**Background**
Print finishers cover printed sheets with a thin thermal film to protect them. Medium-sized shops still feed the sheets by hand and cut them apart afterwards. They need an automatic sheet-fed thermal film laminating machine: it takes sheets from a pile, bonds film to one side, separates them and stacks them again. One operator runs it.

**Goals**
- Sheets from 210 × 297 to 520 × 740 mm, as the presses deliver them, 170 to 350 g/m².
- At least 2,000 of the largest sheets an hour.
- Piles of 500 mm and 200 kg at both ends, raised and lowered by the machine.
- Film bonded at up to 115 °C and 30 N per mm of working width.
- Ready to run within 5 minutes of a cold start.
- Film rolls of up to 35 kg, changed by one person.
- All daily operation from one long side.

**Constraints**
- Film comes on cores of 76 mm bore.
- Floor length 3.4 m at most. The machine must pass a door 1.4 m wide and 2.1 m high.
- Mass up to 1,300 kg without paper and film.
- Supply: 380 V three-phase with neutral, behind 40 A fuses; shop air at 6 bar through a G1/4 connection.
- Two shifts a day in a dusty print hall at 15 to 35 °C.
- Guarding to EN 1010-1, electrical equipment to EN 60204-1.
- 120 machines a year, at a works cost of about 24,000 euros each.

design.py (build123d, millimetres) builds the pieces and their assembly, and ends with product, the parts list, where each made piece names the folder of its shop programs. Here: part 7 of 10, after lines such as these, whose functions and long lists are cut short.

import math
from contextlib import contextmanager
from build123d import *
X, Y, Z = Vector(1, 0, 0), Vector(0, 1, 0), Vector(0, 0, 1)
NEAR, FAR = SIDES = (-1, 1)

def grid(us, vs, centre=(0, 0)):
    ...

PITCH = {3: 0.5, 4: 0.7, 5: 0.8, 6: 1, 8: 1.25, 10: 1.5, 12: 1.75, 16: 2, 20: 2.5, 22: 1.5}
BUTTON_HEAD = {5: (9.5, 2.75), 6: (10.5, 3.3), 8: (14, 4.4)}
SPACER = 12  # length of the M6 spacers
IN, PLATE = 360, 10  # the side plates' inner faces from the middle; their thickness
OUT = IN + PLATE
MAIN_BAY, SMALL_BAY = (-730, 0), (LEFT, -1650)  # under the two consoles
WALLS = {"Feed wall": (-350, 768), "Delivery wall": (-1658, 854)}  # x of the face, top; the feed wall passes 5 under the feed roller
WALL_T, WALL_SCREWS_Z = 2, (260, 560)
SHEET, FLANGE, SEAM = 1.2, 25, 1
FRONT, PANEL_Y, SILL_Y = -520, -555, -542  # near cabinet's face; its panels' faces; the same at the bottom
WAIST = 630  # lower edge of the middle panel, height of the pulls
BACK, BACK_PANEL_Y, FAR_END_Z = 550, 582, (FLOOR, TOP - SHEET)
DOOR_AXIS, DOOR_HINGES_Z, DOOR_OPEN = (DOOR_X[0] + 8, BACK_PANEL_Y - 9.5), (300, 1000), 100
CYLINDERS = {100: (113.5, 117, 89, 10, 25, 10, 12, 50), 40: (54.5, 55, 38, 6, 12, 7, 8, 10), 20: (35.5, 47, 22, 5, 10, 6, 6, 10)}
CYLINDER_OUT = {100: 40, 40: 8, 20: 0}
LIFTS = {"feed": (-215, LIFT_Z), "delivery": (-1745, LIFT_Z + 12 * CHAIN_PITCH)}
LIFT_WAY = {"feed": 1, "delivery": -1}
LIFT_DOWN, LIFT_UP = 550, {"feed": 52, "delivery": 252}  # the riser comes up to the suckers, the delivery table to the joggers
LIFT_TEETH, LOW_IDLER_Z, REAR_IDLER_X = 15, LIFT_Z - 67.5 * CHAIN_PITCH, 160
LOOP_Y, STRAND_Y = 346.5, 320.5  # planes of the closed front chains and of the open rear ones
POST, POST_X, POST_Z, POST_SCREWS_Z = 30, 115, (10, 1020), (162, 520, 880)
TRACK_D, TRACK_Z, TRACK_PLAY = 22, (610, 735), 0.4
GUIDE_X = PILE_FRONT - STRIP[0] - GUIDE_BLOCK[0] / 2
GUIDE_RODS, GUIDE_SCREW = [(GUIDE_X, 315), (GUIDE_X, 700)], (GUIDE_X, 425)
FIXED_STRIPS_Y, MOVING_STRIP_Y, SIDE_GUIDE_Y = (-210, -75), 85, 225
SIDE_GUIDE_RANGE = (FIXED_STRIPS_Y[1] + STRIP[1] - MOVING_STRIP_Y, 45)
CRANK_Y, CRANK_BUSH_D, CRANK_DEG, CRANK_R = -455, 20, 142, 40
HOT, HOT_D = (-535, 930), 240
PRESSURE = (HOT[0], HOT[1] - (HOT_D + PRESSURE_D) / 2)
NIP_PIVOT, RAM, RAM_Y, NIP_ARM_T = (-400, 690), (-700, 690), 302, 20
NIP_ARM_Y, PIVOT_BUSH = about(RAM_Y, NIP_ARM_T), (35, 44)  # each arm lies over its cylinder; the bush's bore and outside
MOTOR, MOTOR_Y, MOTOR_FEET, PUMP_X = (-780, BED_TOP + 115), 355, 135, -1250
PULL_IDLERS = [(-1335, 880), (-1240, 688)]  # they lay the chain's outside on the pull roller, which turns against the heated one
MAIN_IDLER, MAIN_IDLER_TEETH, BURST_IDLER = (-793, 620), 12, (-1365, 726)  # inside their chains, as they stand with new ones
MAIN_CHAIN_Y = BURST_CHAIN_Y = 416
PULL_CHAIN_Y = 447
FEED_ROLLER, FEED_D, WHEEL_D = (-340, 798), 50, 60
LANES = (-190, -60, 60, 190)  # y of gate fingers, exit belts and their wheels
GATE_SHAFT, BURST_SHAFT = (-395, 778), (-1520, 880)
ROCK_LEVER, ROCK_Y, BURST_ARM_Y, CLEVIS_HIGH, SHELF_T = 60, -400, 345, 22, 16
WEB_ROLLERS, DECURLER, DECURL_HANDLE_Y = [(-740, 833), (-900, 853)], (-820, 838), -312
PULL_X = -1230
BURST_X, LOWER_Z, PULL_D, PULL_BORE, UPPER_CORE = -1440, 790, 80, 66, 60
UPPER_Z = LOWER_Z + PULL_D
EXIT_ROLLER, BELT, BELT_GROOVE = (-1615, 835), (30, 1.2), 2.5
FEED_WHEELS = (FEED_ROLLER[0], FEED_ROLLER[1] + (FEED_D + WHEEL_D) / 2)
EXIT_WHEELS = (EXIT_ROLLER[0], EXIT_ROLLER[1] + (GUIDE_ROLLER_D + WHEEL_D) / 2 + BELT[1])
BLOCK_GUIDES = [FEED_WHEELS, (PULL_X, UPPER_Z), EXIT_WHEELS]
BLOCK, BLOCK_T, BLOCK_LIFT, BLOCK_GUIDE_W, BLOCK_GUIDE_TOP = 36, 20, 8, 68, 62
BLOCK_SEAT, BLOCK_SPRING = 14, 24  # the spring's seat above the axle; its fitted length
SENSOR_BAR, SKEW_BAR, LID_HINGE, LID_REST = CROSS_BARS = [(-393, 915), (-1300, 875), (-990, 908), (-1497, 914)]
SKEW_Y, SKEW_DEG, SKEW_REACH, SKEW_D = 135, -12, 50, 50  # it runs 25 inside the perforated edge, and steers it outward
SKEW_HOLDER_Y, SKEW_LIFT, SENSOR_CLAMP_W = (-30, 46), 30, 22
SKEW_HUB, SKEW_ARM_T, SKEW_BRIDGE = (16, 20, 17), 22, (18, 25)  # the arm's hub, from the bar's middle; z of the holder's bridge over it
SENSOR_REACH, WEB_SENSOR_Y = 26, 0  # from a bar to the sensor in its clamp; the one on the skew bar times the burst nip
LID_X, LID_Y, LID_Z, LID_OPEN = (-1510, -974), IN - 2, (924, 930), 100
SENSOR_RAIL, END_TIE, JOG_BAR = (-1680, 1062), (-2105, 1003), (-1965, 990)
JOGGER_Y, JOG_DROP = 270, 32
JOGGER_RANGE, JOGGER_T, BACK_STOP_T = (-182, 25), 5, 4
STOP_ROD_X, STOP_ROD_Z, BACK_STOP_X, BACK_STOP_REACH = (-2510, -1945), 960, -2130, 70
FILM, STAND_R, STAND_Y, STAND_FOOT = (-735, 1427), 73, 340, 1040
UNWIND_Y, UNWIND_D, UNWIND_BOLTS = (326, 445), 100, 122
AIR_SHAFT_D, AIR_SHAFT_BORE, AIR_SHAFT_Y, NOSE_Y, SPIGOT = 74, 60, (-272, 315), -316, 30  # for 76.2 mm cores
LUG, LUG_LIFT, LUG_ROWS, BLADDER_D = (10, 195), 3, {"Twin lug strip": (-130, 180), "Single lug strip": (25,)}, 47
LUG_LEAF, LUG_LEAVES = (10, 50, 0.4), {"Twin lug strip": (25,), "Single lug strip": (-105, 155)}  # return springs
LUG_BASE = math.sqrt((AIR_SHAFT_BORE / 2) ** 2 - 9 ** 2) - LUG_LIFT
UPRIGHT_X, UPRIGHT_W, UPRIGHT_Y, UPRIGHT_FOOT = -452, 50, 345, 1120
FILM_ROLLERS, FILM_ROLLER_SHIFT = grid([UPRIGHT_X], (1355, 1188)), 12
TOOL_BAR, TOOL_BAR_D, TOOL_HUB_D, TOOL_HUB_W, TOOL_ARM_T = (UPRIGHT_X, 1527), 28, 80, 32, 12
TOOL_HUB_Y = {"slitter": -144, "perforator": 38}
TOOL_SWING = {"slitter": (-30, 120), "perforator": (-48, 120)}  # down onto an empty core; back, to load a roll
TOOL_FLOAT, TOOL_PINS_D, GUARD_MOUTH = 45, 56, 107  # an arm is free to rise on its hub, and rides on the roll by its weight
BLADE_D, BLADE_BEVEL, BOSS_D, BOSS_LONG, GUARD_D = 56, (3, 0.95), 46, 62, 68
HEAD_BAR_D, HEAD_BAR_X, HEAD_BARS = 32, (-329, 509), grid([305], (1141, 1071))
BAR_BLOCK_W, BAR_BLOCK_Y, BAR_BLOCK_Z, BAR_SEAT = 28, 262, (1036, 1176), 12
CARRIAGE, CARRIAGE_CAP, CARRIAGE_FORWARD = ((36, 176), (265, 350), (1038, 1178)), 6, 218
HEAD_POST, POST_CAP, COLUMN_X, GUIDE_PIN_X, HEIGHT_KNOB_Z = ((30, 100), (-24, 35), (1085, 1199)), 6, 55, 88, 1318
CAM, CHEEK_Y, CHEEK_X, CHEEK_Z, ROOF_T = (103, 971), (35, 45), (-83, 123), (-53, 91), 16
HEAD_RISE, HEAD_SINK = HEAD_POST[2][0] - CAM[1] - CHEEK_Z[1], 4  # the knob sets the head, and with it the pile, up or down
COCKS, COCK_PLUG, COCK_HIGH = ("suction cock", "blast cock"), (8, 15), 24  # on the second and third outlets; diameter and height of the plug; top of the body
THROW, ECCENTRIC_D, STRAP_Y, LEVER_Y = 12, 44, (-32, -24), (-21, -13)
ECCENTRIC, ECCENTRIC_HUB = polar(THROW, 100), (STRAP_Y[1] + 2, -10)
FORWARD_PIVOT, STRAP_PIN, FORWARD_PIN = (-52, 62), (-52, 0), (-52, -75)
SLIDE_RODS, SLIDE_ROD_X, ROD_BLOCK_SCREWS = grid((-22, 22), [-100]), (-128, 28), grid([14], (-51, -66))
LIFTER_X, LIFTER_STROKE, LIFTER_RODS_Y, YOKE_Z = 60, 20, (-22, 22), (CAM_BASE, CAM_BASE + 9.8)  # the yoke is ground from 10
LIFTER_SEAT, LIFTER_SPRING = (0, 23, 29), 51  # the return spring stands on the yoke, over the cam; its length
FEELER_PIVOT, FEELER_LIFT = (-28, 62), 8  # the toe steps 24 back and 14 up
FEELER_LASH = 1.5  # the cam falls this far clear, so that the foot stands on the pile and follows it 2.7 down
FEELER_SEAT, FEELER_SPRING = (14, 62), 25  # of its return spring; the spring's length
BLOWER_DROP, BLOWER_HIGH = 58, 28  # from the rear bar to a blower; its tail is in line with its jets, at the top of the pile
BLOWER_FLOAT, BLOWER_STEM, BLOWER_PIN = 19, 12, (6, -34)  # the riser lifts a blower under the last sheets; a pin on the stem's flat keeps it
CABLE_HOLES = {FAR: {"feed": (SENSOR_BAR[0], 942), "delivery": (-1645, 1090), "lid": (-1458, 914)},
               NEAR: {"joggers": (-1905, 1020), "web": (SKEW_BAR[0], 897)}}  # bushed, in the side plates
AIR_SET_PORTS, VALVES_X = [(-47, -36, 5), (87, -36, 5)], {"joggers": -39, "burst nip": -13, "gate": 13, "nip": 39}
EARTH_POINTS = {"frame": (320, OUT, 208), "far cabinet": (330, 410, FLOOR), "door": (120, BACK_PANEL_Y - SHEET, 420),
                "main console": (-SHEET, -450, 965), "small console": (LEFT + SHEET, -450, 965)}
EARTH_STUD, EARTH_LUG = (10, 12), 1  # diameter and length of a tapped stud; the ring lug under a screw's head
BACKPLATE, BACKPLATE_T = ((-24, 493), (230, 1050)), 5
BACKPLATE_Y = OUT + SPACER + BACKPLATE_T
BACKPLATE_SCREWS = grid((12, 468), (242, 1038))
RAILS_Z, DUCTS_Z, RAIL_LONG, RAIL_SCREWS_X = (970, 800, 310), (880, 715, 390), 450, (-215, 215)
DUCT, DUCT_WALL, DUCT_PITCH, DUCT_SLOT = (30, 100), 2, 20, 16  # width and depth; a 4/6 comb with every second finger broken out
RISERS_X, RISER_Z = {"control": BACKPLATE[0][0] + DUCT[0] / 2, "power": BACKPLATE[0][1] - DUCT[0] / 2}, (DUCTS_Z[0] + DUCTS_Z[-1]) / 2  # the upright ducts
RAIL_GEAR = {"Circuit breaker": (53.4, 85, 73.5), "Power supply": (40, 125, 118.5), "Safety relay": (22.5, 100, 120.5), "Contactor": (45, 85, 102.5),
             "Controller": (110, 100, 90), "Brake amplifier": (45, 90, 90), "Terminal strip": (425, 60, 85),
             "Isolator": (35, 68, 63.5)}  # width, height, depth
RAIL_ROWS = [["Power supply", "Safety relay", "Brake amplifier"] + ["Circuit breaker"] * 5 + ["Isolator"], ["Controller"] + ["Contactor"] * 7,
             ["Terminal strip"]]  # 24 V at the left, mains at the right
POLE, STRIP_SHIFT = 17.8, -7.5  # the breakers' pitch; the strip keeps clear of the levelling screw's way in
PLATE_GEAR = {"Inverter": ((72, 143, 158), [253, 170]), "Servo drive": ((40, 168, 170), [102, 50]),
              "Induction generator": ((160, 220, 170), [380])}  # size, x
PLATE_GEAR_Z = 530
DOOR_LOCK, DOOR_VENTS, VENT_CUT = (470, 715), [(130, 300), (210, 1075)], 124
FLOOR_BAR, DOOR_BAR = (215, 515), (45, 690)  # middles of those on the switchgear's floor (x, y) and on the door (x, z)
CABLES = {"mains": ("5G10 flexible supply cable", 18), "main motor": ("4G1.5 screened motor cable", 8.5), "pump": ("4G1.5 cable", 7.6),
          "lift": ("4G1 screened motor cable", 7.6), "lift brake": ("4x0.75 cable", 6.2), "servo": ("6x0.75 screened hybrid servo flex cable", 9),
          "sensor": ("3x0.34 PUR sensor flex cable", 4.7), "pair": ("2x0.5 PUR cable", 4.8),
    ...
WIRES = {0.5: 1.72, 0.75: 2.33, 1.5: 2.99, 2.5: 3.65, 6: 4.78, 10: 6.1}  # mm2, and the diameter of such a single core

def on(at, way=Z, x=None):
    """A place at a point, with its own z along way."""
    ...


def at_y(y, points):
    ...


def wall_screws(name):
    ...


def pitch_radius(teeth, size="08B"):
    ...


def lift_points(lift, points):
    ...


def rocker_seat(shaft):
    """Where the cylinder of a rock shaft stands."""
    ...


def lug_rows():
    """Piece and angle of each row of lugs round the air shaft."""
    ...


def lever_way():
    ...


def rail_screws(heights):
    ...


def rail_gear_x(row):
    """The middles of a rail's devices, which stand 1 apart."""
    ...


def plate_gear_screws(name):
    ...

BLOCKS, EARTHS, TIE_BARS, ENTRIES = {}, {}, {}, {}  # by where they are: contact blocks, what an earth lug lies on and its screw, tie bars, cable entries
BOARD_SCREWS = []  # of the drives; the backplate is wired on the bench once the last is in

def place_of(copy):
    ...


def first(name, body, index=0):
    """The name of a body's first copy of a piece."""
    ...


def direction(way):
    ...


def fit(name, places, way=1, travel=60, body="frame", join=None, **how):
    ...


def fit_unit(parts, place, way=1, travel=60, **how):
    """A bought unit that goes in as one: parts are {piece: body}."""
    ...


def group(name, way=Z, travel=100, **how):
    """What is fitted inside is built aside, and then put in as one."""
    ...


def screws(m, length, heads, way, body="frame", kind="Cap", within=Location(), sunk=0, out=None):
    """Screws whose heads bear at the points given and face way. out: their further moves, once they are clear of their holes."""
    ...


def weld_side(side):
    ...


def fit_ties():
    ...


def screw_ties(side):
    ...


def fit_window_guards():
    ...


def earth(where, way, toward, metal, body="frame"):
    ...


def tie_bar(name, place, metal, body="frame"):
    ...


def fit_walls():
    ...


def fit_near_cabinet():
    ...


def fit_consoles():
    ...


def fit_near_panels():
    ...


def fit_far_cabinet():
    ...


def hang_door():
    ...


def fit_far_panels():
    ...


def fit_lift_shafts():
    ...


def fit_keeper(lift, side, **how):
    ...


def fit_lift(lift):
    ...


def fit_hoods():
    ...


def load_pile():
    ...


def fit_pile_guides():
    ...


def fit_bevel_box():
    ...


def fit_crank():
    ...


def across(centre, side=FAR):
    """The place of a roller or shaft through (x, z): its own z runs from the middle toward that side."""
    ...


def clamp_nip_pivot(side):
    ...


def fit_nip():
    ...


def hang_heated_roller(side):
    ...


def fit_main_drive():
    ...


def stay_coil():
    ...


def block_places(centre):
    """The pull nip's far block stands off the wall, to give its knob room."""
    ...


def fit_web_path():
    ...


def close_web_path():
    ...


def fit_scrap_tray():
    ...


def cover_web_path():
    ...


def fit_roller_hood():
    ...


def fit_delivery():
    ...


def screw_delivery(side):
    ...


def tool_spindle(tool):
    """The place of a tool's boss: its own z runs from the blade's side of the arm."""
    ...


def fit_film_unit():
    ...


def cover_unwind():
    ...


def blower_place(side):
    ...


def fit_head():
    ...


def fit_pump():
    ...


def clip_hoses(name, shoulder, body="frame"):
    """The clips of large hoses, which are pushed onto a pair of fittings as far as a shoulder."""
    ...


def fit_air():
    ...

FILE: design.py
def fit_switchgear():
    middle = sum(BACKPLATE[0]) / 2
    for side, word in zip(SIDES, ("Near", "Far")):
        fit("Cable bush", [on(p, Y * side) for p in at_y(side * (IN + OUT) / 2, CABLE_HOLES[side].values())], travel=12, join=("press", f"{word} side plate-1"))
    seat = on(EARTH_POINTS["frame"], Y, -X)
    EARTHS["frame"] = "Far side plate-1", *screws(6, 10, [(0, 0, EARTH_LUG)], Z, kind="Button", within=seat)  # over the frame's earth lug, on a spot that is masked against the paint
    fit("Spacer", [on(p, Y) for p in at_y(OUT, BACKPLATE_SCREWS)])
    with group("switchgear", Y):
        plate = fit("Backplate", Pos(0, OUT + SPACER, 0))
        rails = fit("DIN rail", [Pos(middle, BACKPLATE_Y, z) for z in RAILS_Z], Y)
        screws(5, 10, at_y(BACKPLATE_Y + 1, rail_screws(RAILS_Z)), Y, kind="Button")
        fit("Cable duct", [Pos(middle, BACKPLATE_Y, z) for z in DUCTS_Z], Y, join=("snap", plate))
        fit("Cable duct", [Pos(x, BACKPLATE_Y, RISER_Z) * Rot(0, -90, 0) for x in RISERS_X.values()], Y, join=("snap", plate))
        for rail, z, row in zip(rails, RAILS_Z, RAIL_ROWS):
            for name, x in zip(row, rail_gear_x(row)):
                fit(name, Pos(x, BACKPLATE_Y, z), Y, join=("snap", rail))
        for name, (_, xs) in PLATE_GEAR.items():
            fit(name, [Pos(x, BACKPLATE_Y, PLATE_GEAR_Z) for x in xs], Y)
            BOARD_SCREWS.extend(screws(5, 10, at_y(BACKPLATE_Y + 3, plate_gear_screws(name)), Y, kind="Button"))
    screws(6, 25, at_y(BACKPLATE_Y, BACKPLATE_SCREWS), Y)


def on_door(point):
    return on((point[0], BACK_PANEL_Y, point[1]), Y)


def dress_door(door):
    earth("door", -Y, -Z, door, "door")
    tie_bar("door", on((DOOR_BAR[0], BACK_PANEL_Y - SHEET, DOOR_BAR[1]), -Y, Z), door, "door")
    fit("Filter fan", [on_door(point) for point in DOOR_VENTS], travel=70, body="door", join=("snap", door))  # the lower one blows in, the upper one out
    fit("Door seal", Pos(), -Y, body="door", join=("glue", door))
    fit_unit({"Door lock": "door", "Door lock spindle": "door lock"}, on_door(DOOR_LOCK))
    fit("Panel nut", on_door(DOOR_LOCK) * on((0, 0, -SHEET), -Z), body="door")
    tongue = Pos(DOOR_LOCK[0], BACK - SHEET - 0.1, DOOR_LOCK[1])
    fit("Door lock tongue", tongue, -Y, body="door lock")
    screws(6, 10, [(0, -3, 0)], -Y, "door lock", "Button", tongue)


def fit_machine():
    """The works are built up on the far side frame, and the near one closes them in.

    Screws in turning parts, on the pump and in the suction head, and the track rollers, go in with medium thread locker,
    hose barbs, cocks and plugs with thread sealant; the joins list neither
    """
    weld_side(FAR)
    fit_ties()
    fit_pump()
    fit_walls()
    fit_nip()
    fit_pile_guides()
    fit_web_path()
    fit_lift_shafts()
    fit_delivery()
    with group("near side", -Y, 160):
        weld_side(NEAR)
        for lift in LIFTS:
            fit_keeper(lift, NEAR)
    screw_ties(NEAR)
    clamp_nip_pivot(NEAR)
    screws(6, 10, at_y(WALL_T - IN, [p for wall in WALLS for p in wall_screws(wall)]), Y, kind="Button")
    screw_delivery(NEAR)
    hang_heated_roller(NEAR)
    close_web_path()
    fit_scrap_tray()
    fit_bevel_box()
    fit_window_guards()
    fit_main_drive()
    stay_coil()
    cover_web_path()
    for lift in LIFTS:
        fit_lift(lift)
    fit_hoods()
    fit_film_unit()
    load_pile()
    fit_head()
    fit_air()
    fit_switchgear()
    fit_near_cabinet()
    fit_far_cabinet()
    fit_crank()
    fit_consoles()
    cover_unwind()
    clip_hoses("Large hose barb", 7, "head")
    clip_hoses("Hose bulkhead", 6)
    hang_door()
    fit_roller_hood()
    fit_near_panels()
    fit_far_panels()


# ==================== Motion ====================

JOINTS, STOPS, COUPLES, LOOPS, FOLLOWERS, SPRINGS, DRIVES = [], [], [], [], [], [], []


def hinge(name, centre, base="frame", y=0, axis=Y, **more):
    """A hinge of the body of that name, through (x, z)."""
    JOINTS.append({"name": name, "type": "hinge", "on": base, "moves": name, "at": [centre[0], y, centre[1]], "axis": direction(axis), **more})


def slide(name, at, axis, span, base="frame", **more):
    JOINTS.append({"name": name, "type": "slide", "on": base, "moves": name, "at": list(at), "axis": direction(axis), "range": list(span), **more})


def stop(joint, at, *between):
    STOPS.append({"joint": joint, "at": at, "between": list(between)})

def couple(follows, drive, *between, **how):
    COUPLES.append({"follows": follows, "drive": drive, "between": list(between), **how})


def drive(joint, fixed, moving, rated, peak, speed, **more):
    DRIVES.append({"joint": joint, "by": [fixed, moving], "rated": rated, "peak": peak, "speed": speed, "brake": False, **more})


def move_lifts():
    per_mm = math.degrees(1 / pitch_radius(LIFT_TEETH))
    for k, (lift, (x, z)) in enumerate(LIFTS.items()):
        pile, shaft, chain = f"{lift} pile", f"{lift} lift shaft", f"{lift.capitalize()} lift chain"
        slide(pile, (x + LIFT_WAY[lift] * POST_X, 0, sum(TRACK_Z) / 2), Z, (-LIFT_DOWN, LIFT_UP[lift]))
        own_post = 4 * k + (2 if lift == "feed" else 4)
        stop(pile, -LIFT_DOWN, f"Track roller-{8 * k + 1}", f"Dowel 10x90-{own_post}")
        stop(pile, LIFT_UP[lift], f"Track roller-{8 * k + 2}", f"Dowel 10x90-{own_post + 1}")
        hinge(shaft, (x, z))
        COUPLES.append({"follows": shaft, "drive": pile, "ratio": -LIFT_WAY[lift] * per_mm, "cable": True})
        for n, word in enumerate(("near", "far")):
            hinge(f"{word} {lift} low idler", (x, LOW_IDLER_Z), y=SIDES[n] * LOOP_Y)
            hinge(f"{word} {lift} rear idler", lift_points(lift, [(REAR_IDLER_X, z)])[0], y=SIDES[n] * STRAND_Y)
            couple(f"{word} {lift} low idler", shaft, first("Idler sprocket", f"{word} {lift} low idler"), f"Lift sprocket-{2 * k + n + 1}", belt=f"{chain}-{n + 1}")
            couple(f"{word} {lift} rear idler", shaft, first("Idler sprocket", f"{word} {lift} rear idler"), f"Lift sprocket-{2 * k + n + 1}", belt=f"Rear lift chain-{2 * k + n + 1}")
        drive(pile, f"Lift motor-{k + 1}", f"Lift motor hub-{k + 1}", 3860, 5800, 44, brake=True)  # 118 N m at 13.7 rpm on 15 teeth
    hinge("crank", (0, GUIDE_SCREW[1]), y=CRANK_Y, axis=X)
    hinge("guide screw", GUIDE_SCREW)
    slide("side guide", (GUIDE_X, SIDE_GUIDE_Y, GUIDE_SCREW[1]), Y, SIDE_GUIDE_RANGE)
    couple("guide screw", "crank", "Bevel hub-2", "Bevel hub-1", ratio=-1, unit=True)
    couple("side guide", "guide screw", "Guide nut bar-1", "Guide screw-1", ratio=-PITCH[16] / 360)
    stop("side guide", SIDE_GUIDE_RANGE[0], "Guide strip-1", "Guide strip-2")
    stop("side guide", SIDE_GUIDE_RANGE[1], "Guide block-4", "Bar collar-1")


def move_nip():
    hinge("heated roller", HOT)
    hinge("main motor", MOTOR, y=MOTOR_Y)
    couple("main motor", "heated roller", "Motor sprocket-1", "Heated roller sprocket-1", belt="Main chain-1")
    hinge("main idler", MAIN_IDLER, y=MAIN_CHAIN_Y)
    couple("main idler", "heated roller", "Main idler sprocket-1", "Heated roller sprocket-1", belt="Main chain-1")
    drive("heated roller", "Main motor-1", "Main motor shaft-1", 330, 450, 240)  # 40 rpm: 30 m/min
    slide("nip", (RAM[0], 0, RAM[1]), Z, (-CYLINDER_OUT[100], 0))
    hinge("nip arms", NIP_PIVOT)
    hinge("pressure roller", PRESSURE, "nip arms")
    LOOPS.append({"between": ["nip arms", "nip"], "at": [RAM[0], sum(NIP_ARM_Y) / 2, RAM[1]], "axis": [0, 1, 0], "type": "slot", "along": [1, 0, 0]})
    couple("pressure roller", "heated roller", "Pressure cover-1", "Heated shell-1", friction=True)
    stop("nip", -CYLINDER_OUT[100], "Nip piston rod-1", "Nip cylinder-1")
    stop("nip", 0, "Pressure cover-1", "Heated shell-1")
    drive("nip", "Nip cylinder-1", "Nip piston rod-1", 9400, 12500, 50)  # two cylinders at 6 and 8 bar


def decurl_limit(centre, side):
    """The turn at which the handle lies on a web roller's axle."""
    reach = Vector(centre[0] - DECURLER[0], centre[1] - DECURLER[1])
    return math.degrees(math.atan2(reach.X, reach.Y) - side * math.asin(15 / reach.length))


def spring_nips():
    """Feed wheels, upper pull roller and exit wheels are each pressed down by two springs on their bearing blocks."""
    nips = {"feed nip": ("Wheel tyre-2", "Feed roller-1", "Bearing block-1"), "pull nip": ("Upper roller cover-1", "Pull roller-1", "Bearing block-3"),
            "exit nip": (first("Wheel tyre", "exit wheels"), "Exit belt-1", "Bearing block-5")}
    for k, (centre, (nip, (*pair, slider))) in enumerate(zip(BLOCK_GUIDES, nips.items())):
        slide(nip, (centre[0], 0, centre[1]), Z, (0, BLOCK_LIFT))
        stop(nip, 0, *pair)
        stop(nip, BLOCK_LIFT, slider, f"Block guide-{2 * k + 1}")
        for n, place in enumerate(block_places(centre)):
            seat = place.position + Z * BLOCK_SEAT
            SPRINGS.append({"copy": f"Block spring-{2 * k + n + 1}", "from": ["frame", list(seat + Z * BLOCK_SPRING)], "to": [nip, list(seat)]})


def move_web_path():
    spring_nips()
    hinge("feed roller", FEED_ROLLER)
    hinge("feed wheels", FEED_WHEELS, "feed nip")
    couple("feed wheels", "feed roller", "Wheel tyre-2", "Feed roller-1", friction=True)
    drive("feed roller", "Gear servo-1", "Gear servo shaft-1", 12, 36, 1800)
    for k, centre in enumerate(WEB_ROLLERS):
        hinge(f"web roller {k + 1}", centre)
    hinge("decurler", DECURLER, range=[decurl_limit(WEB_ROLLERS[1], -1), decurl_limit(WEB_ROLLERS[0], 1)], holds_by=["Clamp lever-1", "Decurl bar-1"])
    hinge("pull roller", (PULL_X, LOWER_Z))
    hinge("burst roller", (BURST_X, LOWER_Z))
    hinge("exit roller", EXIT_ROLLER)
    hinge("exit wheels", EXIT_WHEELS, "exit nip")
    couple("pull roller", "heated roller", "Clutch sprocket-1", "Pull drive sprocket-1", belt="Pull chain-1", crossed=True)
    for k, centre in enumerate(PULL_IDLERS):
        hinge(f"pull idler {k + 1}", centre, y=PULL_CHAIN_Y)
        couple(f"pull idler {k + 1}", "heated roller", first("Idler sprocket", f"pull idler {k + 1}"), "Pull drive sprocket-1", belt="Pull chain-1")
    couple("burst roller", "pull roller", "Roller sprocket-1", "Burst drive sprocket-1", belt="Burst chain-1")
    hinge("burst idler", BURST_IDLER, y=BURST_CHAIN_Y)
    couple("burst idler", "pull roller", first("Idler sprocket", "burst idler"), "Burst drive sprocket-1", belt="Burst chain-1")
    for k, _ in enumerate(LANES):
        couple("exit roller", "burst roller", first("Guide roller", "exit roller"), "Burst roller cover-1", belt=f"Exit belt-{k + 1}")
    hinge("upper pull roller", (PULL_X, UPPER_Z), "pull nip")
    couple("upper pull roller", "pull roller", "Upper roller cover-1", "Pull roller-1", friction=True)
    for k, ((x, z), rocker, rod, spare) in enumerate(((GATE_SHAFT, "gate shaft", "gate", 2), (BURST_SHAFT, "burst rocker", "burst nip", 0))):
        cylinder, out = (f"Rocker cylinder-{k + 1}", f"Rocker piston rod-{k + 1}"), CYLINDER_OUT[40]
        slide(rod, rocker_seat((x, z)), Z, (-out, spare))
        hinge(rocker, (x, z))
        LOOPS.append({"between": [rocker, rod], "at": [x - ROCK_LEVER, ROCK_Y, z], "axis": [0, 1, 0], "type": "slot", "along": [1, 0, 0]})
        stop(rod, -out, *cylinder)
        stop(rod, spare, *(cylinder if spare else ("Upper roller cover-2", "Burst roller cover-1")))
        drive(rod, *cylinder, 685, 915, 200)
    hinge("upper burst roller", (BURST_X, UPPER_Z), "burst rocker")
    couple("upper burst roller", "burst roller", "Upper roller cover-2", "Burst roller cover-1", friction=True)
    wheel = place_of("Skew wheel-1")
    span = [WEB_SENSOR_Y + SENSOR_CLAMP_W / 2 - SKEW_Y - SKEW_HOLDER_Y[0], IN - SKEW_Y - SKEW_HOLDER_Y[1]]
    JOINTS.append({"name": "skew holder", "type": "turn-slide", "on": "frame", "moves": "skew holder", "at": [SKEW_BAR[0], SKEW_Y, SKEW_BAR[1]], "axis": [0, 1, 0],
                   "range": {"slide": span, "turn": [0, SKEW_LIFT]}, "holds_by": ["Star knob-1", "Cross bar-4"]})
    for end, other in zip(span, ("Sensor clamp-5", "Far side plate-1")):
        stop("skew holder.slide", end, "Skew holder-1", other)
    (half, _, top), seat = SKEW_HUB, place_of(first("Block spring", "skew holder")).position
    give = math.degrees(math.asin(SKEW_BRIDGE[0] / math.hypot(half, top)) - math.atan2(top, half))
    hinge("skew arm", SKEW_BAR, "skew holder", SKEW_Y, range=[0, give])
    stop("skew arm", 0, "Skew wheel-1", "Web plate-1")
    stop("skew arm", give, "Skew arm-1", "Skew holder-1")
    SPRINGS.append({"copy": first("Block spring", "skew holder"), "from": ["skew holder", list(seat + Z * BLOCK_SPRING)], "to": ["skew arm", list(seat)]})
    hinge("skew wheel", (wheel.position.X, wheel.position.Z), "skew arm", wheel.position.Y, wheel.z_axis.direction)
    hinge("lid", LID_HINGE, range=[0, LID_OPEN], holds_by="hand")  # its weight holds it on either stop
    stop("lid", 0, "Lid-1", "Cross bar-5")
    stop("lid", LID_OPEN, "Lid-1", "Dowel 10x90-1")


def move_delivery():
    x, z = JOG_BAR
    slider = BACK_STOP_X - BACK_STOP_REACH
    span = (STOP_ROD_X[0] + 34 - slider, x - 20 - slider)
    slide("back stop", (slider, 0, STOP_ROD_Z), X, span, holds_by=["Star knob-2", "Stop rod-1"])
    stop("back stop", span[0], "Back stop slider-1", first("Dowel 6x32", "frame"))
    stop("back stop", span[1], "Back stop slider-1", "Stop rod clamp-1")
    for k, (side, word) in enumerate(zip(SIDES, ("near", "far"))):
        setting, jogger, cylinder = f"{word} jogger setting", f"{word} jogger", (f"Jogger cylinder-{k + 1}", f"Jogger piston rod-{k + 1}")
        slide(setting, (x, side * (JOGGER_Y - 63), z), Y * side, JOGGER_RANGE, holds_by=[f"Star knob-{k + 3}", "Jogger bar-1"])
        stop(setting, JOGGER_RANGE[0], f"Jogger slider-{k + 1}", "Stop rod clamp-1")
        stop(setting, JOGGER_RANGE[1], f"Jogger slider-{k + 1}", first("Dowel 6x32", "frame", k + 1))
        slide(jogger, (x, side * JOGGER_Y, z - JOG_DROP), Y * side, (0, CYLINDERS[20][7]), setting)
        for end in (0, CYLINDERS[20][7]):
            stop(jogger, end, *cylinder)
        drive(jogger, *cylinder, 141, 188, 200)


def move_film_unit():
    hinge("air shaft", FILM, y=sum(UNWIND_Y) / 2, holds_by=["Powder brake-1", "Powder brake hub-1"])
    for k, (name, angle) in enumerate(lug_rows()):
        row, strip, outward = f"lug row {k + 1}", f"{name}-{k // 2 + 1}", (across(FILM) * Rot(0, 0, angle)).x_axis.direction
        slide(row, Vector(FILM[0], LUG_ROWS[name][0], FILM[1]) + outward * AIR_SHAFT_BORE / 2, outward, (0, LUG_LIFT), "air shaft", holds_by="load")
        for n, y in enumerate(LUG_LEAVES[name]):
            crown, foot = [list(Vector(FILM[0], y + along, FILM[1]) + outward * r) for along, r in ((0, AIR_SHAFT_BORE / 2 - 0.3), (LUG_LEAF[1] / 2, LUG_BASE - 1))]
            SPRINGS.append({"copy": first("Lug spring", row, n), "from": ["air shaft", crown], "to": [row, foot]})
        stop(row, 0, strip, "Bladder-1")
        stop(row, LUG_LIFT, strip, "Air shaft tube-1")
    for k, centre in enumerate(FILM_ROLLERS):
        hinge(f"film roller {k + 1}", centre)
    gap = TOOL_HUB_Y["perforator"] - TOOL_HUB_Y["slitter"] - BOSS_LONG
    for tool, span in (("perforator", (-gap, UPRIGHT_Y - TOOL_HUB_Y["perforator"] - TOOL_HUB_W - TOOL_ARM_T - 6)), ("slitter", (-UPRIGHT_Y - TOOL_HUB_Y["slitter"], gap))):
        JOINTS.append({"name": tool, "type": "turn-slide", "on": "frame", "moves": tool, "at": [TOOL_BAR[0], TOOL_HUB_Y[tool], TOOL_BAR[1]], "axis": [0, 1, 0],
                       "range": {"slide": list(span), "turn": list(TOOL_SWING[tool])}, "holds_by": [first("Clamp lever", tool), "Tool bar-1"]})
        arm, at = f"{tool} arm", tool_spindle(tool).position
        hinge(arm, TOOL_BAR, tool, TOOL_HUB_Y[tool] + TOOL_HUB_W + TOOL_ARM_T / 2, range=[0, TOOL_FLOAT], holds_by="load")  # the film roll lifts it
        for end in (0, TOOL_FLOAT):
            stop(arm, end, f"{tool.capitalize()} arm-1", first("Shoulder screw", tool))
        hinge(f"{tool} wheel", (at.X, at.Z), arm, at.Y)


def on_head(point):
    return CAM[0] + point[0], CAM[1] + point[1]


def move_head():
    back = HEAD_BAR_X[1] - BAR_SEAT - CARRIAGE[0][1] - CARRIAGE_CAP - BUTTON_HEAD[5][1]
    # The operator lowers the pile before sliding the carriage or setting the head down
    slide("carriage", (sum(CARRIAGE[0]) / 2, *HEAD_BARS[0]), X, (-CARRIAGE_FORWARD, back), after={"feed pile": -100}, holds_by=[first("Clamp lever", "carriage"), "Head bar-1"])
    stop("carriage", -CARRIAGE_FORWARD, "Carriage cap-1", "Head bar collar-1")
    stop("carriage", back, first("Button screw M5x16", "carriage", -1), "Bar block-2")
    slide("head", (COLUMN_X, 0, HEAD_POST[2][0]), Z, (-HEAD_SINK, HEAD_RISE), "carriage", after={"feed pile": -100})
    stop("head", -HEAD_SINK, first("Spacer", "head"), "Post cap-1")
    stop("head", HEAD_RISE, "Head roof-1", "Head arm-1")
    hinge("height knob", (COLUMN_X, HEAD_POST[2][1]), "carriage", axis=Z, range=[way / PITCH[12] * 360 for way in (-HEAD_RISE, HEAD_SINK)], after={"feed pile": -100})
    couple("head", "height knob", "Head column-1", "Height screw-1", ratio=-PITCH[12] / 360)
    hinge("camshaft", CAM, "head")
    drive("camshaft", first("Gear servo", "head"), first("Gear servo shaft", "camshaft"), 12, 36, 720)
    for k, body in enumerate(COCKS):
        x, y, z = place_of(f"Cock-{k + 1}").position
        hinge(body, (x, z + COCK_PLUG[1]), "head", y, X, holds_by=[f"Cock-{k + 1}", f"Cock plug-{k + 1}"])
    hinge("strap", on_head(ECCENTRIC), "camshaft", sum(STRAP_Y) / 2)
    hinge("forward lever", on_head(FORWARD_PIVOT), "head")
    slide("forward slider", at_y(0, [on_head((FORWARD_PIN[0] - 17, SLIDE_RODS[0][1]))])[0], X, (-31, 34), "head")
    LOOPS.append({"between": ["strap", "forward lever"], "at": list(at_y(sum(STRAP_Y) / 2, [on_head(STRAP_PIN)])[0]), "axis": [0, 1, 0]})
    LOOPS.append({"between": ["forward lever", "forward slider"], "at": list(at_y(sum(LEVER_Y) / 2, [on_head(FORWARD_PIN)])[0]), "axis": [0, 1, 0],
                  "type": "slot", "along": direction((lever_way().X, 0, lever_way().Y))})
    slide("lifter", at_y(0, [on_head((LIFTER_X, 0))])[0], Z, (0, LIFTER_STROKE), "head")
    FOLLOWERS.append({"joint": "lifter", "between": ["Lifter yoke-1", "Lifter cam-1"], "toward": -1})
    seat = place_of("Lifter spring-1").position
    SPRINGS.append({"copy": "Lifter spring-1", "from": ["lifter", list(seat)], "to": ["head", list(seat + Z * LIFTER_SPRING)]})
    hinge("feeler", on_head(FEELER_PIVOT), "head", range=[-8, math.degrees(FEELER_LASH / FEELER_PIVOT[1])])
    FOLLOWERS.append({"joint": "feeler", "between": ["Feeler foot-1", "Feeler cam-1"], "toward": 1})
    seat = place_of("Feeler spring-1").position
    SPRINGS.append({"copy": "Feeler spring-1", "from": ["head", list(seat + Z * FEELER_SPRING)], "to": ["feeler", list(seat)]})
    for k, (side, body) in enumerate(zip(SIDES, ("near blower", "far blower"))):
        slide(body, blower_place(side).position + Z * (BLOWER_DROP + BLOWER_PIN[1]), Z, (0, BLOWER_FLOAT), "head", holds_by="load")  # the riser lifts it
        for end in (0, BLOWER_FLOAT):
            stop(body, end, f"Blower stem-{k + 1}", first("Spring pin", "head", k))


def move_covers():
    for name, bay in (("feeder panel", MAIN_BAY), ("delivery panel", SMALL_BAY)):
        slide(name, (sum(bay) / 2, PANEL_Y, WAIST), -Y, (0, 300), loose=True)
    hinge("door", (DOOR_AXIS[0], DOOR_HINGES_Z[0]), y=DOOR_AXIS[1], axis=Z, range=[0, DOOR_OPEN], after={"door lock": 90})
    hinge("door lock", DOOR_LOCK, "door", BACK_PANEL_Y, holds_by=["Door lock-1", "Door lock spindle-1"])


def move_machine():
    for module in (move_lifts, move_head, move_nip, move_web_path, move_delivery, move_film_unit, move_covers):
        module()


# ==================== Wiring ====================

HARNESSES, STRIP_NETS = [], {}
EARTH, CONTROL_BLUE = "green-yellow", "dark blue"
CORE_COLOURS = {"sensor": ("brown", "blue", "black"), "lid": ("brown", "white", "blue", "black"), "thermocouple": ("green", "white"), "probe": ("green", "white", "red", "red"),
                **dict.fromkeys(("five", "encoder"), ("brown", "white", "blue", "black", "grey")), "pair": ("brown", "blue"),
                **dict.fromkeys(("data", "signal", "small console"), ("white", "brown", "green", "yellow", "grey", "pink", "blue", "red", "black", "violet")),
                **dict.fromkeys(("main motor", "pump", "lift"), ("brown", "black", "grey")), "mains": ("brown", "black", "grey", "blue")}  # other cables have numbered black cores
DEVICES = {"Q0": "Isolator-1", "G1": "Power supply-1", "A1": "Controller-1", "A2": "Safety relay-1", "A3": "Brake amplifier-1",
           "U1": "Inverter-1", "U2": "Inverter-2", "U3": "Servo drive-1", "U4": "Servo drive-2", "U5": "Induction generator-1",
           "X": "Terminal strip-1", **{f"F{k}": f"Circuit breaker-{6 - k}" for k in range(1, 6)}, **{f"K{k}": f"Contactor-{k}" for k in range(1, 8)}}
LOWER_PINS = {"Q": ("2", "4", "6"), "F": ("2", "4", "6"), "K": ("2", "4", "6", "22"), "G": ("L", "N", "PE"),
              "A1": ("Y", "C", "AO", "P"), "A2": ("A2", "S3", "14", "24", "34", "42"), "A3": ("",)}  # how the names of a device's lower terminals begin
WIDE_GEAR = ("A1", "U1", "U2", "U5")  # their terminals are taken to lie over a slot of the duct
# The strip's groups: middle from its left end, first terminal. Panel wires come from above, the machine's cables from below.
STRIP_GROUPS = {"switches": (15, 1), "sensors": (55, 16), "head": (90, 49), "main console": (120, 61), "feeder": (150, 85), "deck": (170, 97), "small console": (190, 109),
                "air": (210, 121), "data": (230, 133), "supply": (260, 145), "motors": (303, 201), "coil": (327, 221), "earths": (353, 225), "mains": (403, 245)}
PANEL_LAYERS, TOP_LOOM_Z = {"power": (20, 21), "control": (38, 15), "signals": (54, 26)}, 1062  # the bundles' depths in the ducts and room for their bends; the level of the loom over the top rail
WIRED, SHUT = "@unwind cover", "Isolator handle-1"  # steps of the order: cabinets and consoles are on; the door is on
BEND = 6  # radius of a cable's or hose's corners, in diameters
SENSOR_TAIL = Pos(0, 0, 45)  # where the lead leaves an M12 sensor
STANDS_OUT = {"M8": 30, "M12": 40, "M17": 52, "D-sub": 34, "pluggable": 10, "Mini-Fit": 11, "ring": 11, "ferrule": 5}  # from a socket's mouth to the free cable
PHASES = ("L1", "L2", "L3")
AMPS = {"mains": 31, "heater": 19.2, "coil": 40, "main motor": 3.7, "pump": 3.5, "lift": 1.1, "servo": 2.6, "24 V in": 1.2, "24 V": 4.4, "safe": 1.9,
        "contactor": 0.2, "valve": 0.13, "fan": 0.25, "screen": 0.25, "powder brake": 1, "lift brake": 0.12, "signal": 0.02}


def xyz(point):
    return tuple(round(v, 2) + 0.0 for v in point)


def rounded_length(points, radius):
    """Of a way whose corners are rounded to the radius, or as far as their legs allow."""
    legs = [b - a for a, b in zip(points, points[1:])]
    turns = [0] + [math.radians(a.get_angle(b)) for a, b in zip(legs, legs[1:])] + [0]
    tans = [math.tan(turn / 2) for turn in turns]
    room = [leg.length / max(tans[k] + tans[k + 1], 1e-6) for k, leg in enumerate(legs)]
    return sum(leg.length for leg in legs) - sum(min(radius, *room[k - 1:k + 1]) * (2 * tans[k] - turns[k]) for k in range(1, len(legs)))


class Harness:
    """Ways lead from station to station: an end, a hold or a corner. Where they part, there is a breakout.
    Single wires are dressed by hand along the corners. Cables and hoses are cut to the length of the way; a number in it is the length of a loop that hangs free."""

    def __init__(self, name, after):
        self.name, self.after, self.ends, self.holds, self.wires, self.cables = name, after, {}, {}, [], []
        self.links, self.headings, self.seats, self.rows, self.loads = {}, {}, {}, {}, []
        HARNESSES.append(self)

    def end(self, name, copy, by, at, out, **more):
        more = {word: direction(value) if isinstance(value, Vector) else value for word, value in more.items()}
        self.ends[name] = {**({"on": copy} if copy else {}), "by": by, "at": list(xyz(at)), "along" if by == "strip" else "out": direction(out), **more}
        return name

    def port(self, name, copy, by, place=Location(), **more):
        """An end at a place on a copy, whose z is the way out."""
        place = place_of(copy) * place
        return self.end(name, copy, by, place.position, place.z_axis.direction, **more)

    def terminals(self, name, copy, at, out, row=X, pitch=5, across=4, middle=None):
        """Ferrules, crimped on once the wire is laid; so many across in each tier. Where two wires share a terminal, they have a twin ferrule."""
        self.rows[name] = Vector(middle or at), row, row.cross(out), pitch, across
        return self.end(name, copy, "ferrule", at, out, row=row, fitted_in_place=True)

    def hold(self, **words):
        name = f"h{len(self.holds) + 1}"
        self.holds[name] = {**words, "at": list(xyz(words["at"])), "along": direction(words["along"])}
        return name

    def grip(self, copy, at, along):
        return self.hold(by=copy, at=at, along=along)

    def tie(self, copy, seat, off, along):
        """The bundle lies on the copy at seat, on the side off."""
        name = self.hold(tie=copy, at=seat, along=along)
        self.seats[name] = off
        return name

    def position(self, station):
        return Vector((self.ends.get(station) or self.holds[station])["at"] if isinstance(station, str) else station)

    def ahead(self, end, reach):
        return xyz(self.position(end) + Vector(self.ends[end]["out"]) * reach)

    def lay(self, *way, **how):
        stations, words = [], dict(how)
        for station in way:
            if isinstance(station, (int, float)):
                words["cut"] = station
                continue
            stations.append(station if isinstance(station, str) else xyz(station))
            if len(stations) > 1:
                for a, b in (stations[-2:], stations[:-3:-1]):
                    self.links.setdefault(a, {})[b] = words
                words = dict(how)
        for before, station, after in zip(stations, stations[1:], stations[2:]):
            self.headings.setdefault(station, (self.position(after) - self.position(before)).normalized())

    def stick(self, copy, seat, off, along):
        """A self-adhesive tie base."""
        name = self.hold(by="tape", on=copy, at=seat, along=along)
        self.seats[name] = off
        return name

    def heading(self, fork):
        return self.headings.get(fork) or (Vector(fork) - self.position(next(iter(self.links[fork])))).normalized()

    def wire(self, net, a, b, mm2=0.5, colour=CONTROL_BLUE, amps=AMPS["signal"], d=None):
        self.wires.append([net, a, b, f"{mm2} mm2 {EARTH if net == 'PE' else colour}", *[amps] * (net != "PE")])
        self.loads.append((a.rpartition(".")[0], b.rpartition(".")[0], d or WIRES[mm2], False))

    def cable(self, kind, a, b, cores=(), amps=AMPS["signal"]):
        """cores: net, pin at a, pin at b."""
        (name, d), colours = CABLES[kind], CORE_COLOURS.get(kind, ["black"] * len(cores))
        live = iter(colours)
        listed = [[net, str(p), str(q), *([EARTH] if net == "PE" else [next(live), own[0] if own else amps])] for net, p, q, *own in cores]
        self.cables.append({"kind": name, "d": d, "from": a, "to": b, **({"cores": listed} if cores else {})})
        self.loads.append((a, b, d, True))

    def way(self, start, goal, before=None):
        if start == goal:
            return [start]
        return next(([start, *rest] for station in self.links[start] if station != before for rest in [self.way(station, goal, start)] if rest), None)

    def place_pins(self):
        used = [pin.rpartition(".")[::2] for wire in self.wires for pin in wire[1:3]]
        used += [(cable[side], core[k]) for cable in self.cables for core in cable.get("cores", ()) for k, side in ((1, "from"), (2, "to"))]
        for name, (middle, row, tier, pitch, across) in self.rows.items():
            pins = sorted({pin for end, pin in used if end == name}, key=lambda pin: (len(pin), pin))
            columns, tiers = min(across, len(pins)), math.ceil(len(pins) / across)
            self.ends[name]["pins"] = {pin: list(xyz(middle + row * pitch * (k % across - (columns - 1) / 2) + tier * min(pitch, 4) * (k // across - (tiers - 1) / 2)))
                                       for k, pin in enumerate(pins)}

    def lead_out(self, station, toward, radius):
        """Where a run's free length starts, and the corner at which it leaves that station's axis."""
        words, at = self.ends.get(station) or self.holds[station], self.position(station)
        axis = Vector(words.get("out") or words["along"])
        at += axis * STANDS_OUT.get(words.get("by", "tie").split()[0], 0)
        axis = Vector(words.get("exit", axis)) if "out" in words else axis * math.copysign(1, axis.dot(toward - at))
        reach = min(radius * math.tan(math.radians(axis.get_angle(toward - at)) / 2), (toward - at).length / 3)
        return [at, at + axis * reach] if reach > 1 else [at]

    def corners(self, way, radius):
        between = [self.position(station) for station in way]
        return self.lead_out(way[0], between[1], radius) + between[1:-1] + self.lead_out(way[-1], between[-2], radius)[::-1]

    def entry(self):
        self.place_pins()
        ways = [(self.way(a, b), d, springy) for a, b, d, springy in self.loads]
        for name, off in self.seats.items():
            ds = [d for way, d, _ in ways if name in way]
            self.holds[name]["at"] = list(xyz(self.position(name) + off * (sum(ds) if len(ds) < 3 else 1.2 * math.hypot(*ds)) / 2))
        carried = {}
        for way, d, springy in ways:
            for leg in zip(way, way[1:]):
                carried.setdefault(frozenset(leg), []).append(d * springy)
        self.links = {a: {b: how for b, how in others.items() if frozenset((a, b)) in carried} for a, others in self.links.items()}
        names = {station: station if isinstance(station, str) else self.hold(at=station, along=self.heading(station))
                 for station, others in self.links.items() if isinstance(station, str) or len(others) > 2}
        runs, done = [], set()
        for start in names:
            for step in [step for step in self.links[start] if (start, step) not in done]:
                way = [start, step]
                while way[-1] not in names:
                    way += [station for station in self.links[way[-1]] if station != way[-2]]
                done.add((way[-1], way[-2]))
                legs = [((self.position(b) - self.position(a)).length, self.links[a][b]) for a, b in zip(way, way[1:])]
                (long, how), cut = max(legs, key=lambda leg: leg[0]), sum(words.get("cut", 0) for _, words in legs)
                how = {word: value for word, value in how.items() if word != "cut" and (word != "in" or long > 0.6 * sum(leg[0] for leg in legs))}
                way, members = [names[start], *way[1:-1], names[way[-1]]], carried[frozenset(way[:2])]
                radius = BEND * max(members)  # 0 if it is all single wires
                if len(members) > 3 and long > 100 and "in" not in how:
                    how.setdefault("cover", "ties")
                if radius and not cut and "in" not in how:
                    cut = math.ceil(rounded_length(self.corners(way, radius), radius))
                runs.append({"via": [way[0], cut, *map(list, way[1:-1]), way[-1]], **how, **({} if cut else {"dressed": True})})
        return {"name": self.name, "after": self.after, "ends": self.ends, "holds": self.holds, "runs": runs, "wires": self.wires, "cables": self.cables}


# ---- Terminal strip and backplate


def gear_face(device, side, depth, x=None):
    """A point on the upper (1) or lower (-1) terminal face of a device."""
    name, middle = DEVICES[device].rpartition("-")[0], place_of(DEVICES[device]).position
    return Vector(middle.X if x is None else x, BACKPLATE_Y + depth, middle.Z + side * (RAIL_GEAR.get(name) or PLATE_GEAR[name][0])[1] / 2)


def group_x(name):
    return gear_face("X", 1, 0).X - RAIL_GEAR["Terminal strip"][0] / 2 + STRIP_GROUPS[name][0]


def terminal(name, net):
    """The number of the next free terminal of a group, which then carries the net. Plug-in bridges join those of +24V, 0V, N and PE."""
    nets = STRIP_NETS.setdefault(name, [])
    nets.append(net)
    return STRIP_GROUPS[name][1] + len(nets) - 1


def fed(name, net):
    return f"{name}.{terminal(name, net)}"


def landed(net, name=None):
    """The terminal on which a cable from the machine has landed this net."""
    name = name or next(name for name, nets in STRIP_NETS.items() if net in nets)
    return f"{name}.{STRIP_GROUPS[name][1] + STRIP_NETS[name].index(net)}"


def strip_end(h, name, depth=44, shift=0, pitch=5, across=4):
    """The lower side of a group of terminals."""
    return h.terminals(name, DEVICES["X"], gear_face("X", -1, depth, group_x(name) + shift), -Z, X, pitch, across)


def from_strip(h, kind, name, end, cores, amps=AMPS["signal"]):
    """A cable from a group of terminals to an end. cores: {pin there: net}."""
    h.cable(kind, name, end, [(net, terminal(name, net), pin) for pin, net in cores.items()], amps)


def sensor(h, name, net, copy):
    """It comes with its lead, which is cut to length. Of an inductive one's two outputs, the one in use is landed."""
    h.port(net, copy, "lead", SENSOR_TAIL)
    from_strip(h, "sensor", name, net, {1: "+24V", 3: "0V", 2 if net.endswith("NC") else 4: net})
    return net

class Panel(Harness):
    """Wires on the backplate, laid on the bench. They leave a device through the nearest slot of its duct, and change level in a riser."""

    def __init__(self, name, layer, riser):
        super().__init__(name, BOARD_SCREWS[-1])
        (self.depth, self.lead), self.riser, self.drops = PANEL_LAYERS[layer], riser, {}

    def pin(self, address):
        """device.pin, or group.terminal."""
        owner, _, pin = address.partition(".")
        device = "X" if owner in STRIP_GROUPS else owner
        side = -1 if pin.startswith(LOWER_PINS.get(device, LOWER_PINS.get(device[0], ()))) else 1
        name = f"{owner} {'upper' if side > 0 else 'lower'}"
        if name not in self.ends:
            middle = gear_face(device, side, self.depth, group_x(owner) if owner in STRIP_GROUPS else None)
            level = min([z for z in (*DUCTS_Z, TOP_LOOM_Z) if (z - middle.Z) * side > 0], key=lambda z: abs(z - middle.Z))
            x = min(max(middle.X, RISERS_X["control"] + 2 * self.lead), RISERS_X[self.riser] - 2.5 * self.lead if self.riser == "power" else math.inf)
            x = sum(BACKPLATE[0]) / 2 + DUCT_PITCH * (math.floor((x - sum(BACKPLATE[0]) / 2) / DUCT_PITCH) + 0.5)
            pitch, across = {"F": (POLE, 3), "K": (11, 3), "Q": (11, 3)}.get(device[0], (11, 3) if owner == "mains" else (5, 12 if device == "A1" else 4))
            self.terminals(name, DEVICES[device], (x, middle.Y, middle.Z), Z * side, X, pitch, across, None if device in WIDE_GEAR else middle)
            self.drops.setdefault(level, []).append((x, name))
        return f"{name}.{pin}"

    def chain(self, net, *addresses, **size):
        for a, b in zip(addresses, addresses[1:]):
            self.wire(net, self.pin(a), self.pin(b), **size)

    def screened(self, kind, *cores):
        """cores: net, address, address."""
        pins = [(net, *[self.pin(address).rpartition(".") for address in addresses]) for net, *addresses in cores]
        self.cable(kind, pins[0][1][0], pins[0][2][0], [(net, a[2], b[2]) for net, a, b in pins])

    def dress(self):
        """A branch leaves its trunk a bend's room before the duct or the slot that it turns into."""
        x, y, levels = RISERS_X[self.riser], BACKPLATE_Y + self.depth, sorted(self.drops)
        lead, risers = math.copysign(self.lead, x - sum(BACKPLATE[0]) / 2), [(x, y, levels[0])] + [(x, y, level - 1.5 * self.lead) for level in levels[1:]]
        for low, high, level in zip(risers, risers[1:], levels[1:]):
            self.lay(low, high, **({"in": f"Cable duct-{4 + list(RISERS_X).index(self.riser)}"} if level in DUCTS_Z else {"cover": "ties"}))
            self.headings[xyz(high)] = Z
        for riser, level in zip(risers, levels):
            forks = sorted({slot + lead for slot, _ in self.drops[level]}, key=lambda fork: abs(fork - x))
            self.lay(riser, *at_y(y, grid([x] * (level != levels[0]) + forks, [level])), **({"in": f"Cable duct-{DUCTS_Z.index(level) + 1}"} if level in DUCTS_Z else {"cover": "ties"}))
            for slot, name in self.drops[level]:
                self.headings[xyz((slot + lead, y, level))] = X
                self.lay((slot + lead, y, level), (slot, y, level - self.ends[name]["out"][2] / 2), name)


def wire_panel_power():
    """The isolator is fed from below, and its wires loop on from breaker to breaker. F1 25 A heater, F2 6 A main drive, F3 4 A pump, F4 4 A lifts, F5 6 A servos and 24 V."""
    h = Panel("Panel power", "power", "power")

    def three(nets, mm2, amps, *stations):
        for k, net in enumerate(nets):
            h.chain(net, *[station[k] for station in stations], mm2=mm2, colour="black", amps=amps)

    def poles(device, pins):
        return [f"{device}.{pin}" for pin in pins]

    def phases(of):
        return [f"{phase} {of}" for phase in PHASES]

    three(PHASES, 10, AMPS["mains"], [landed(phase) for phase in PHASES], poles("Q0", "246"))
    for breaker, contactor, load, mm2, amps in (("F1", "K7", "U5", 6, "heater"), ("F2", "K1", "U1", 1.5, "main motor"), ("F4", "K3", "U2", 1.5, "lift")):
        three(phases(breaker), mm2, AMPS[amps] * (2 if breaker == "F4" else 1), poles(breaker, "246"), poles(contactor, "135"))
        three(phases(contactor), mm2, AMPS[amps], poles(contactor, "246"), poles(load, PHASES))
        h.chain("PE", fed("earths", "PE"), f"{load}.PE", mm2=mm2)
    three(phases("F3"), 1.5, AMPS["pump"], poles("F3", "246"), poles("K2", "135"))
    three(phases("F4"), 1.5, AMPS["lift"], poles("K3", "135"), poles("K5", "135"), poles("K6", "135"))
    pump, lift = [[f"{motor} {phase}" for phase in "UVW"] for motor in ("pump", "delivery lift")]
    three(pump, 1.5, AMPS["pump"], poles("K2", "246"), [landed(net) for net in pump])
    three(lift, 1.5, AMPS["lift"], poles("K6", "642"), poles("K5", "246"), [landed(net) for net in lift])  # K6 lowers: two phases change places
    single = {"mm2": 1.5, "colour": "black", "amps": AMPS["servo"]}
    for phase, drive, into, out in zip(PHASES, ("U3", "U4"), "13", "24"):  # each servo drive has a phase of its own; the third feeds the 24 V supply
        h.chain(f"{phase} F5", f"F5.{out}", f"K4.{into}", **single)
        h.chain(f"{phase} K4", f"K4.{out}", f"{drive}.L", **single)
    h.chain("L3 F5", "F5.6", "G1.L", **{**single, "amps": AMPS["24 V in"]})
    for device, amps in (("U3", "servo"), ("U4", "servo"), ("G1", "24 V in")):
        h.chain("N", fed("earths", "N"), f"{device}.N", mm2=1.5, colour="light blue", amps=AMPS[amps])
        h.chain("PE", fed("earths", "PE"), f"{device}.PE", mm2=1.5)
    h.chain("L1 K3", "K3.2", "U2.RC", **{**single, "amps": AMPS["lift brake"]})  # the inverter's relay lets off the feed lift's brake
    h.chain("feed brake", "U2.RA", landed("feed brake"), **{**single, "amps": AMPS["lift brake"]})
    h.dress()
    row = [h.terminals(f"{device} upper", DEVICES[device], gear_face(device, 1, h.depth), Z, X, 11 if device == "Q0" else POLE, 3) for device in ("Q0", "F1", "F2", "F3", "F4", "F5")]
    for a, b in zip(row, row[1:]):
        h.lay(a, *[(h.position(end).X + step, h.position(end).Y, TOP_LOOM_Z) for end, step in ((a, -1), (b, 1))], b)
        for phase, pin in zip(phases("Q0"), "135"):
            h.wire(phase, f"{a}.{pin}", f"{b}.{pin}", 10, "black", AMPS["mains"] - AMPS["heater"] * (a != row[0]))


def wire_panel_control():
    """24 V. The safety relay's first contact feeds the contactors' and valves' outputs; its other two give the drives their torque."""
    h, drives = Panel("Panel control", "control", "control"), ("U1", "U2", "U3", "U4")
    inputs, outputs = iter(f"A1.X{k}" for k in range(48)), iter(f"A1.Y{k}" for k in range(24))
    for net, pin, colour in (("+24V", "V+", "red"), ("0V", "V-", "white")):
        h.chain(net, f"G1.{pin}", fed("supply", net), mm2=1.5, colour=colour, amps=AMPS["24 V"])
    h.chain("0V>PE", fed("supply", "0V"), fed("earths", "PE"), mm2=1.5, colour=EARTH)  # the one point at which the 24 V is earthed
    for pin, amps in (("A1.L+", 0.3), ("A1.C1", 0.2), ("A2.A1", 0.1), ("A2.13", AMPS["safe"]), ("A2.23", 0.05), ("A2.33", 0.05), ("A2.41", 0.02), ("A3.V+", AMPS["powder brake"])):
        h.chain("+24V", fed("supply", "+24V"), pin, mm2=0.75, colour="red", amps=amps)
    for pins, amps in ((["A1.M"], 0.3), (["A2.A2"], 0.1), (["A3.V-"], AMPS["powder brake"]), ([f"K{k}.A2" for k in range(1, 8)], 6 * AMPS["contactor"]),
                       ([f"{drive}.COM" for drive in ("U4", "U3", "U2", "U1", "U5")], 0.2)):
        h.chain("0V", fed("supply", "0V"), *pins, mm2=0.75, colour="white", amps=amps)
    h.chain("+24V safe", "A2.14", "A1.C0", mm2=0.75, colour="red", amps=AMPS["safe"])
    for channel in (1, 2):
        h.chain(f"STO{channel}", f"A2.{channel + 1}4", *[f"{drive}.STO{channel}" for drive in drives[::-1]])
        links = [[landed(f"stop {channel}-{k + step}", name) for step in (0, 1)] for k, name in enumerate(STOP_CHAIN)]
        addresses = [f"A2.S{channel}1", *sum(links, []), f"A2.S{channel}2"]
        for k, pair in enumerate(zip(addresses[::2], addresses[1::2])):
            h.chain(f"stop {channel}-{k}", *pair)
    # Reset is possible only once the contactors have dropped
    addresses = ["A2.S33", *[f"K{k}.{pin}" for k in (1, 2, 3, 4, 7) for pin in (21, 22)], landed("reset 5")]
    for k, pair in enumerate(zip(addresses[::2], addresses[1::2])):
        h.chain(f"reset {k}", *pair)
    h.chain("reset", landed("reset"), "A2.S34")
    coil = {"amps": AMPS["contactor"]}
    for k in range(1, 5):
        h.chain(f"K{k} on", next(outputs), f"K{k}.A1", **coil)
    for this, other in (("K5", "K6"), ("K6", "K5")):  # each of the reversing pair locks the other out
        h.chain(f"{this} call", next(outputs), f"{other}.21", **coil)
        h.chain(f"{this} on", f"{other}.22", f"{this}.A1", **coil)
    h.chain("heat call", next(outputs), landed("heat call"), **coil)  # through the probes' thermostats and the coil's cut-out
    h.chain("heat limit", landed("heat limit", "sensors"), landed("heat limit", "coil"), **coil)
    h.chain("K7 on", landed("K7 on"), "K7.A1", **coil)
    for valve in VALVES_X:
        h.chain(f"{valve} valve", next(outputs), landed(f"{valve} valve"), amps=AMPS["valve"])
    for net in ("raise call", "running lamp", "count"):
        h.chain(net, next(outputs), landed(net))
    h.chain("raise", landed("raise"), "U2.DI1")  # past the controller, through the pile switch
    for net, pin in (("run", "U1.DI1"), ("lower", "U2.DI2"), ("creep", "U2.DI3"), ("feed servo on", "U3.SON"), ("head servo on", "U4.SON"), ("heat on", "U5.EN")):
        h.chain(net, next(outputs), pin)
    for name, nets in list(STRIP_NETS.items()):
        for net in [net for net in nets if net.startswith("in ")]:
            h.chain(net, landed(net, name), next(inputs))
    for net, pin in (("in safety dropped", "A2.42"), *[(f"in {drive} ready", f"{drive}.RDY") for drive in (*drives, "U5")]):
        h.chain(net, pin, next(inputs))
    for net in ("thermal 1", "thermal 2"):
        h.chain(f"+24V>{net}", fed("supply", "+24V"), landed(net), colour="red")
    for net, pin in (("brake +", "A3.B+"), ("brake -", "A3.B-")):
        h.chain(net, pin, landed(net), mm2=0.75, amps=AMPS["powder brake"])
    h.dress()
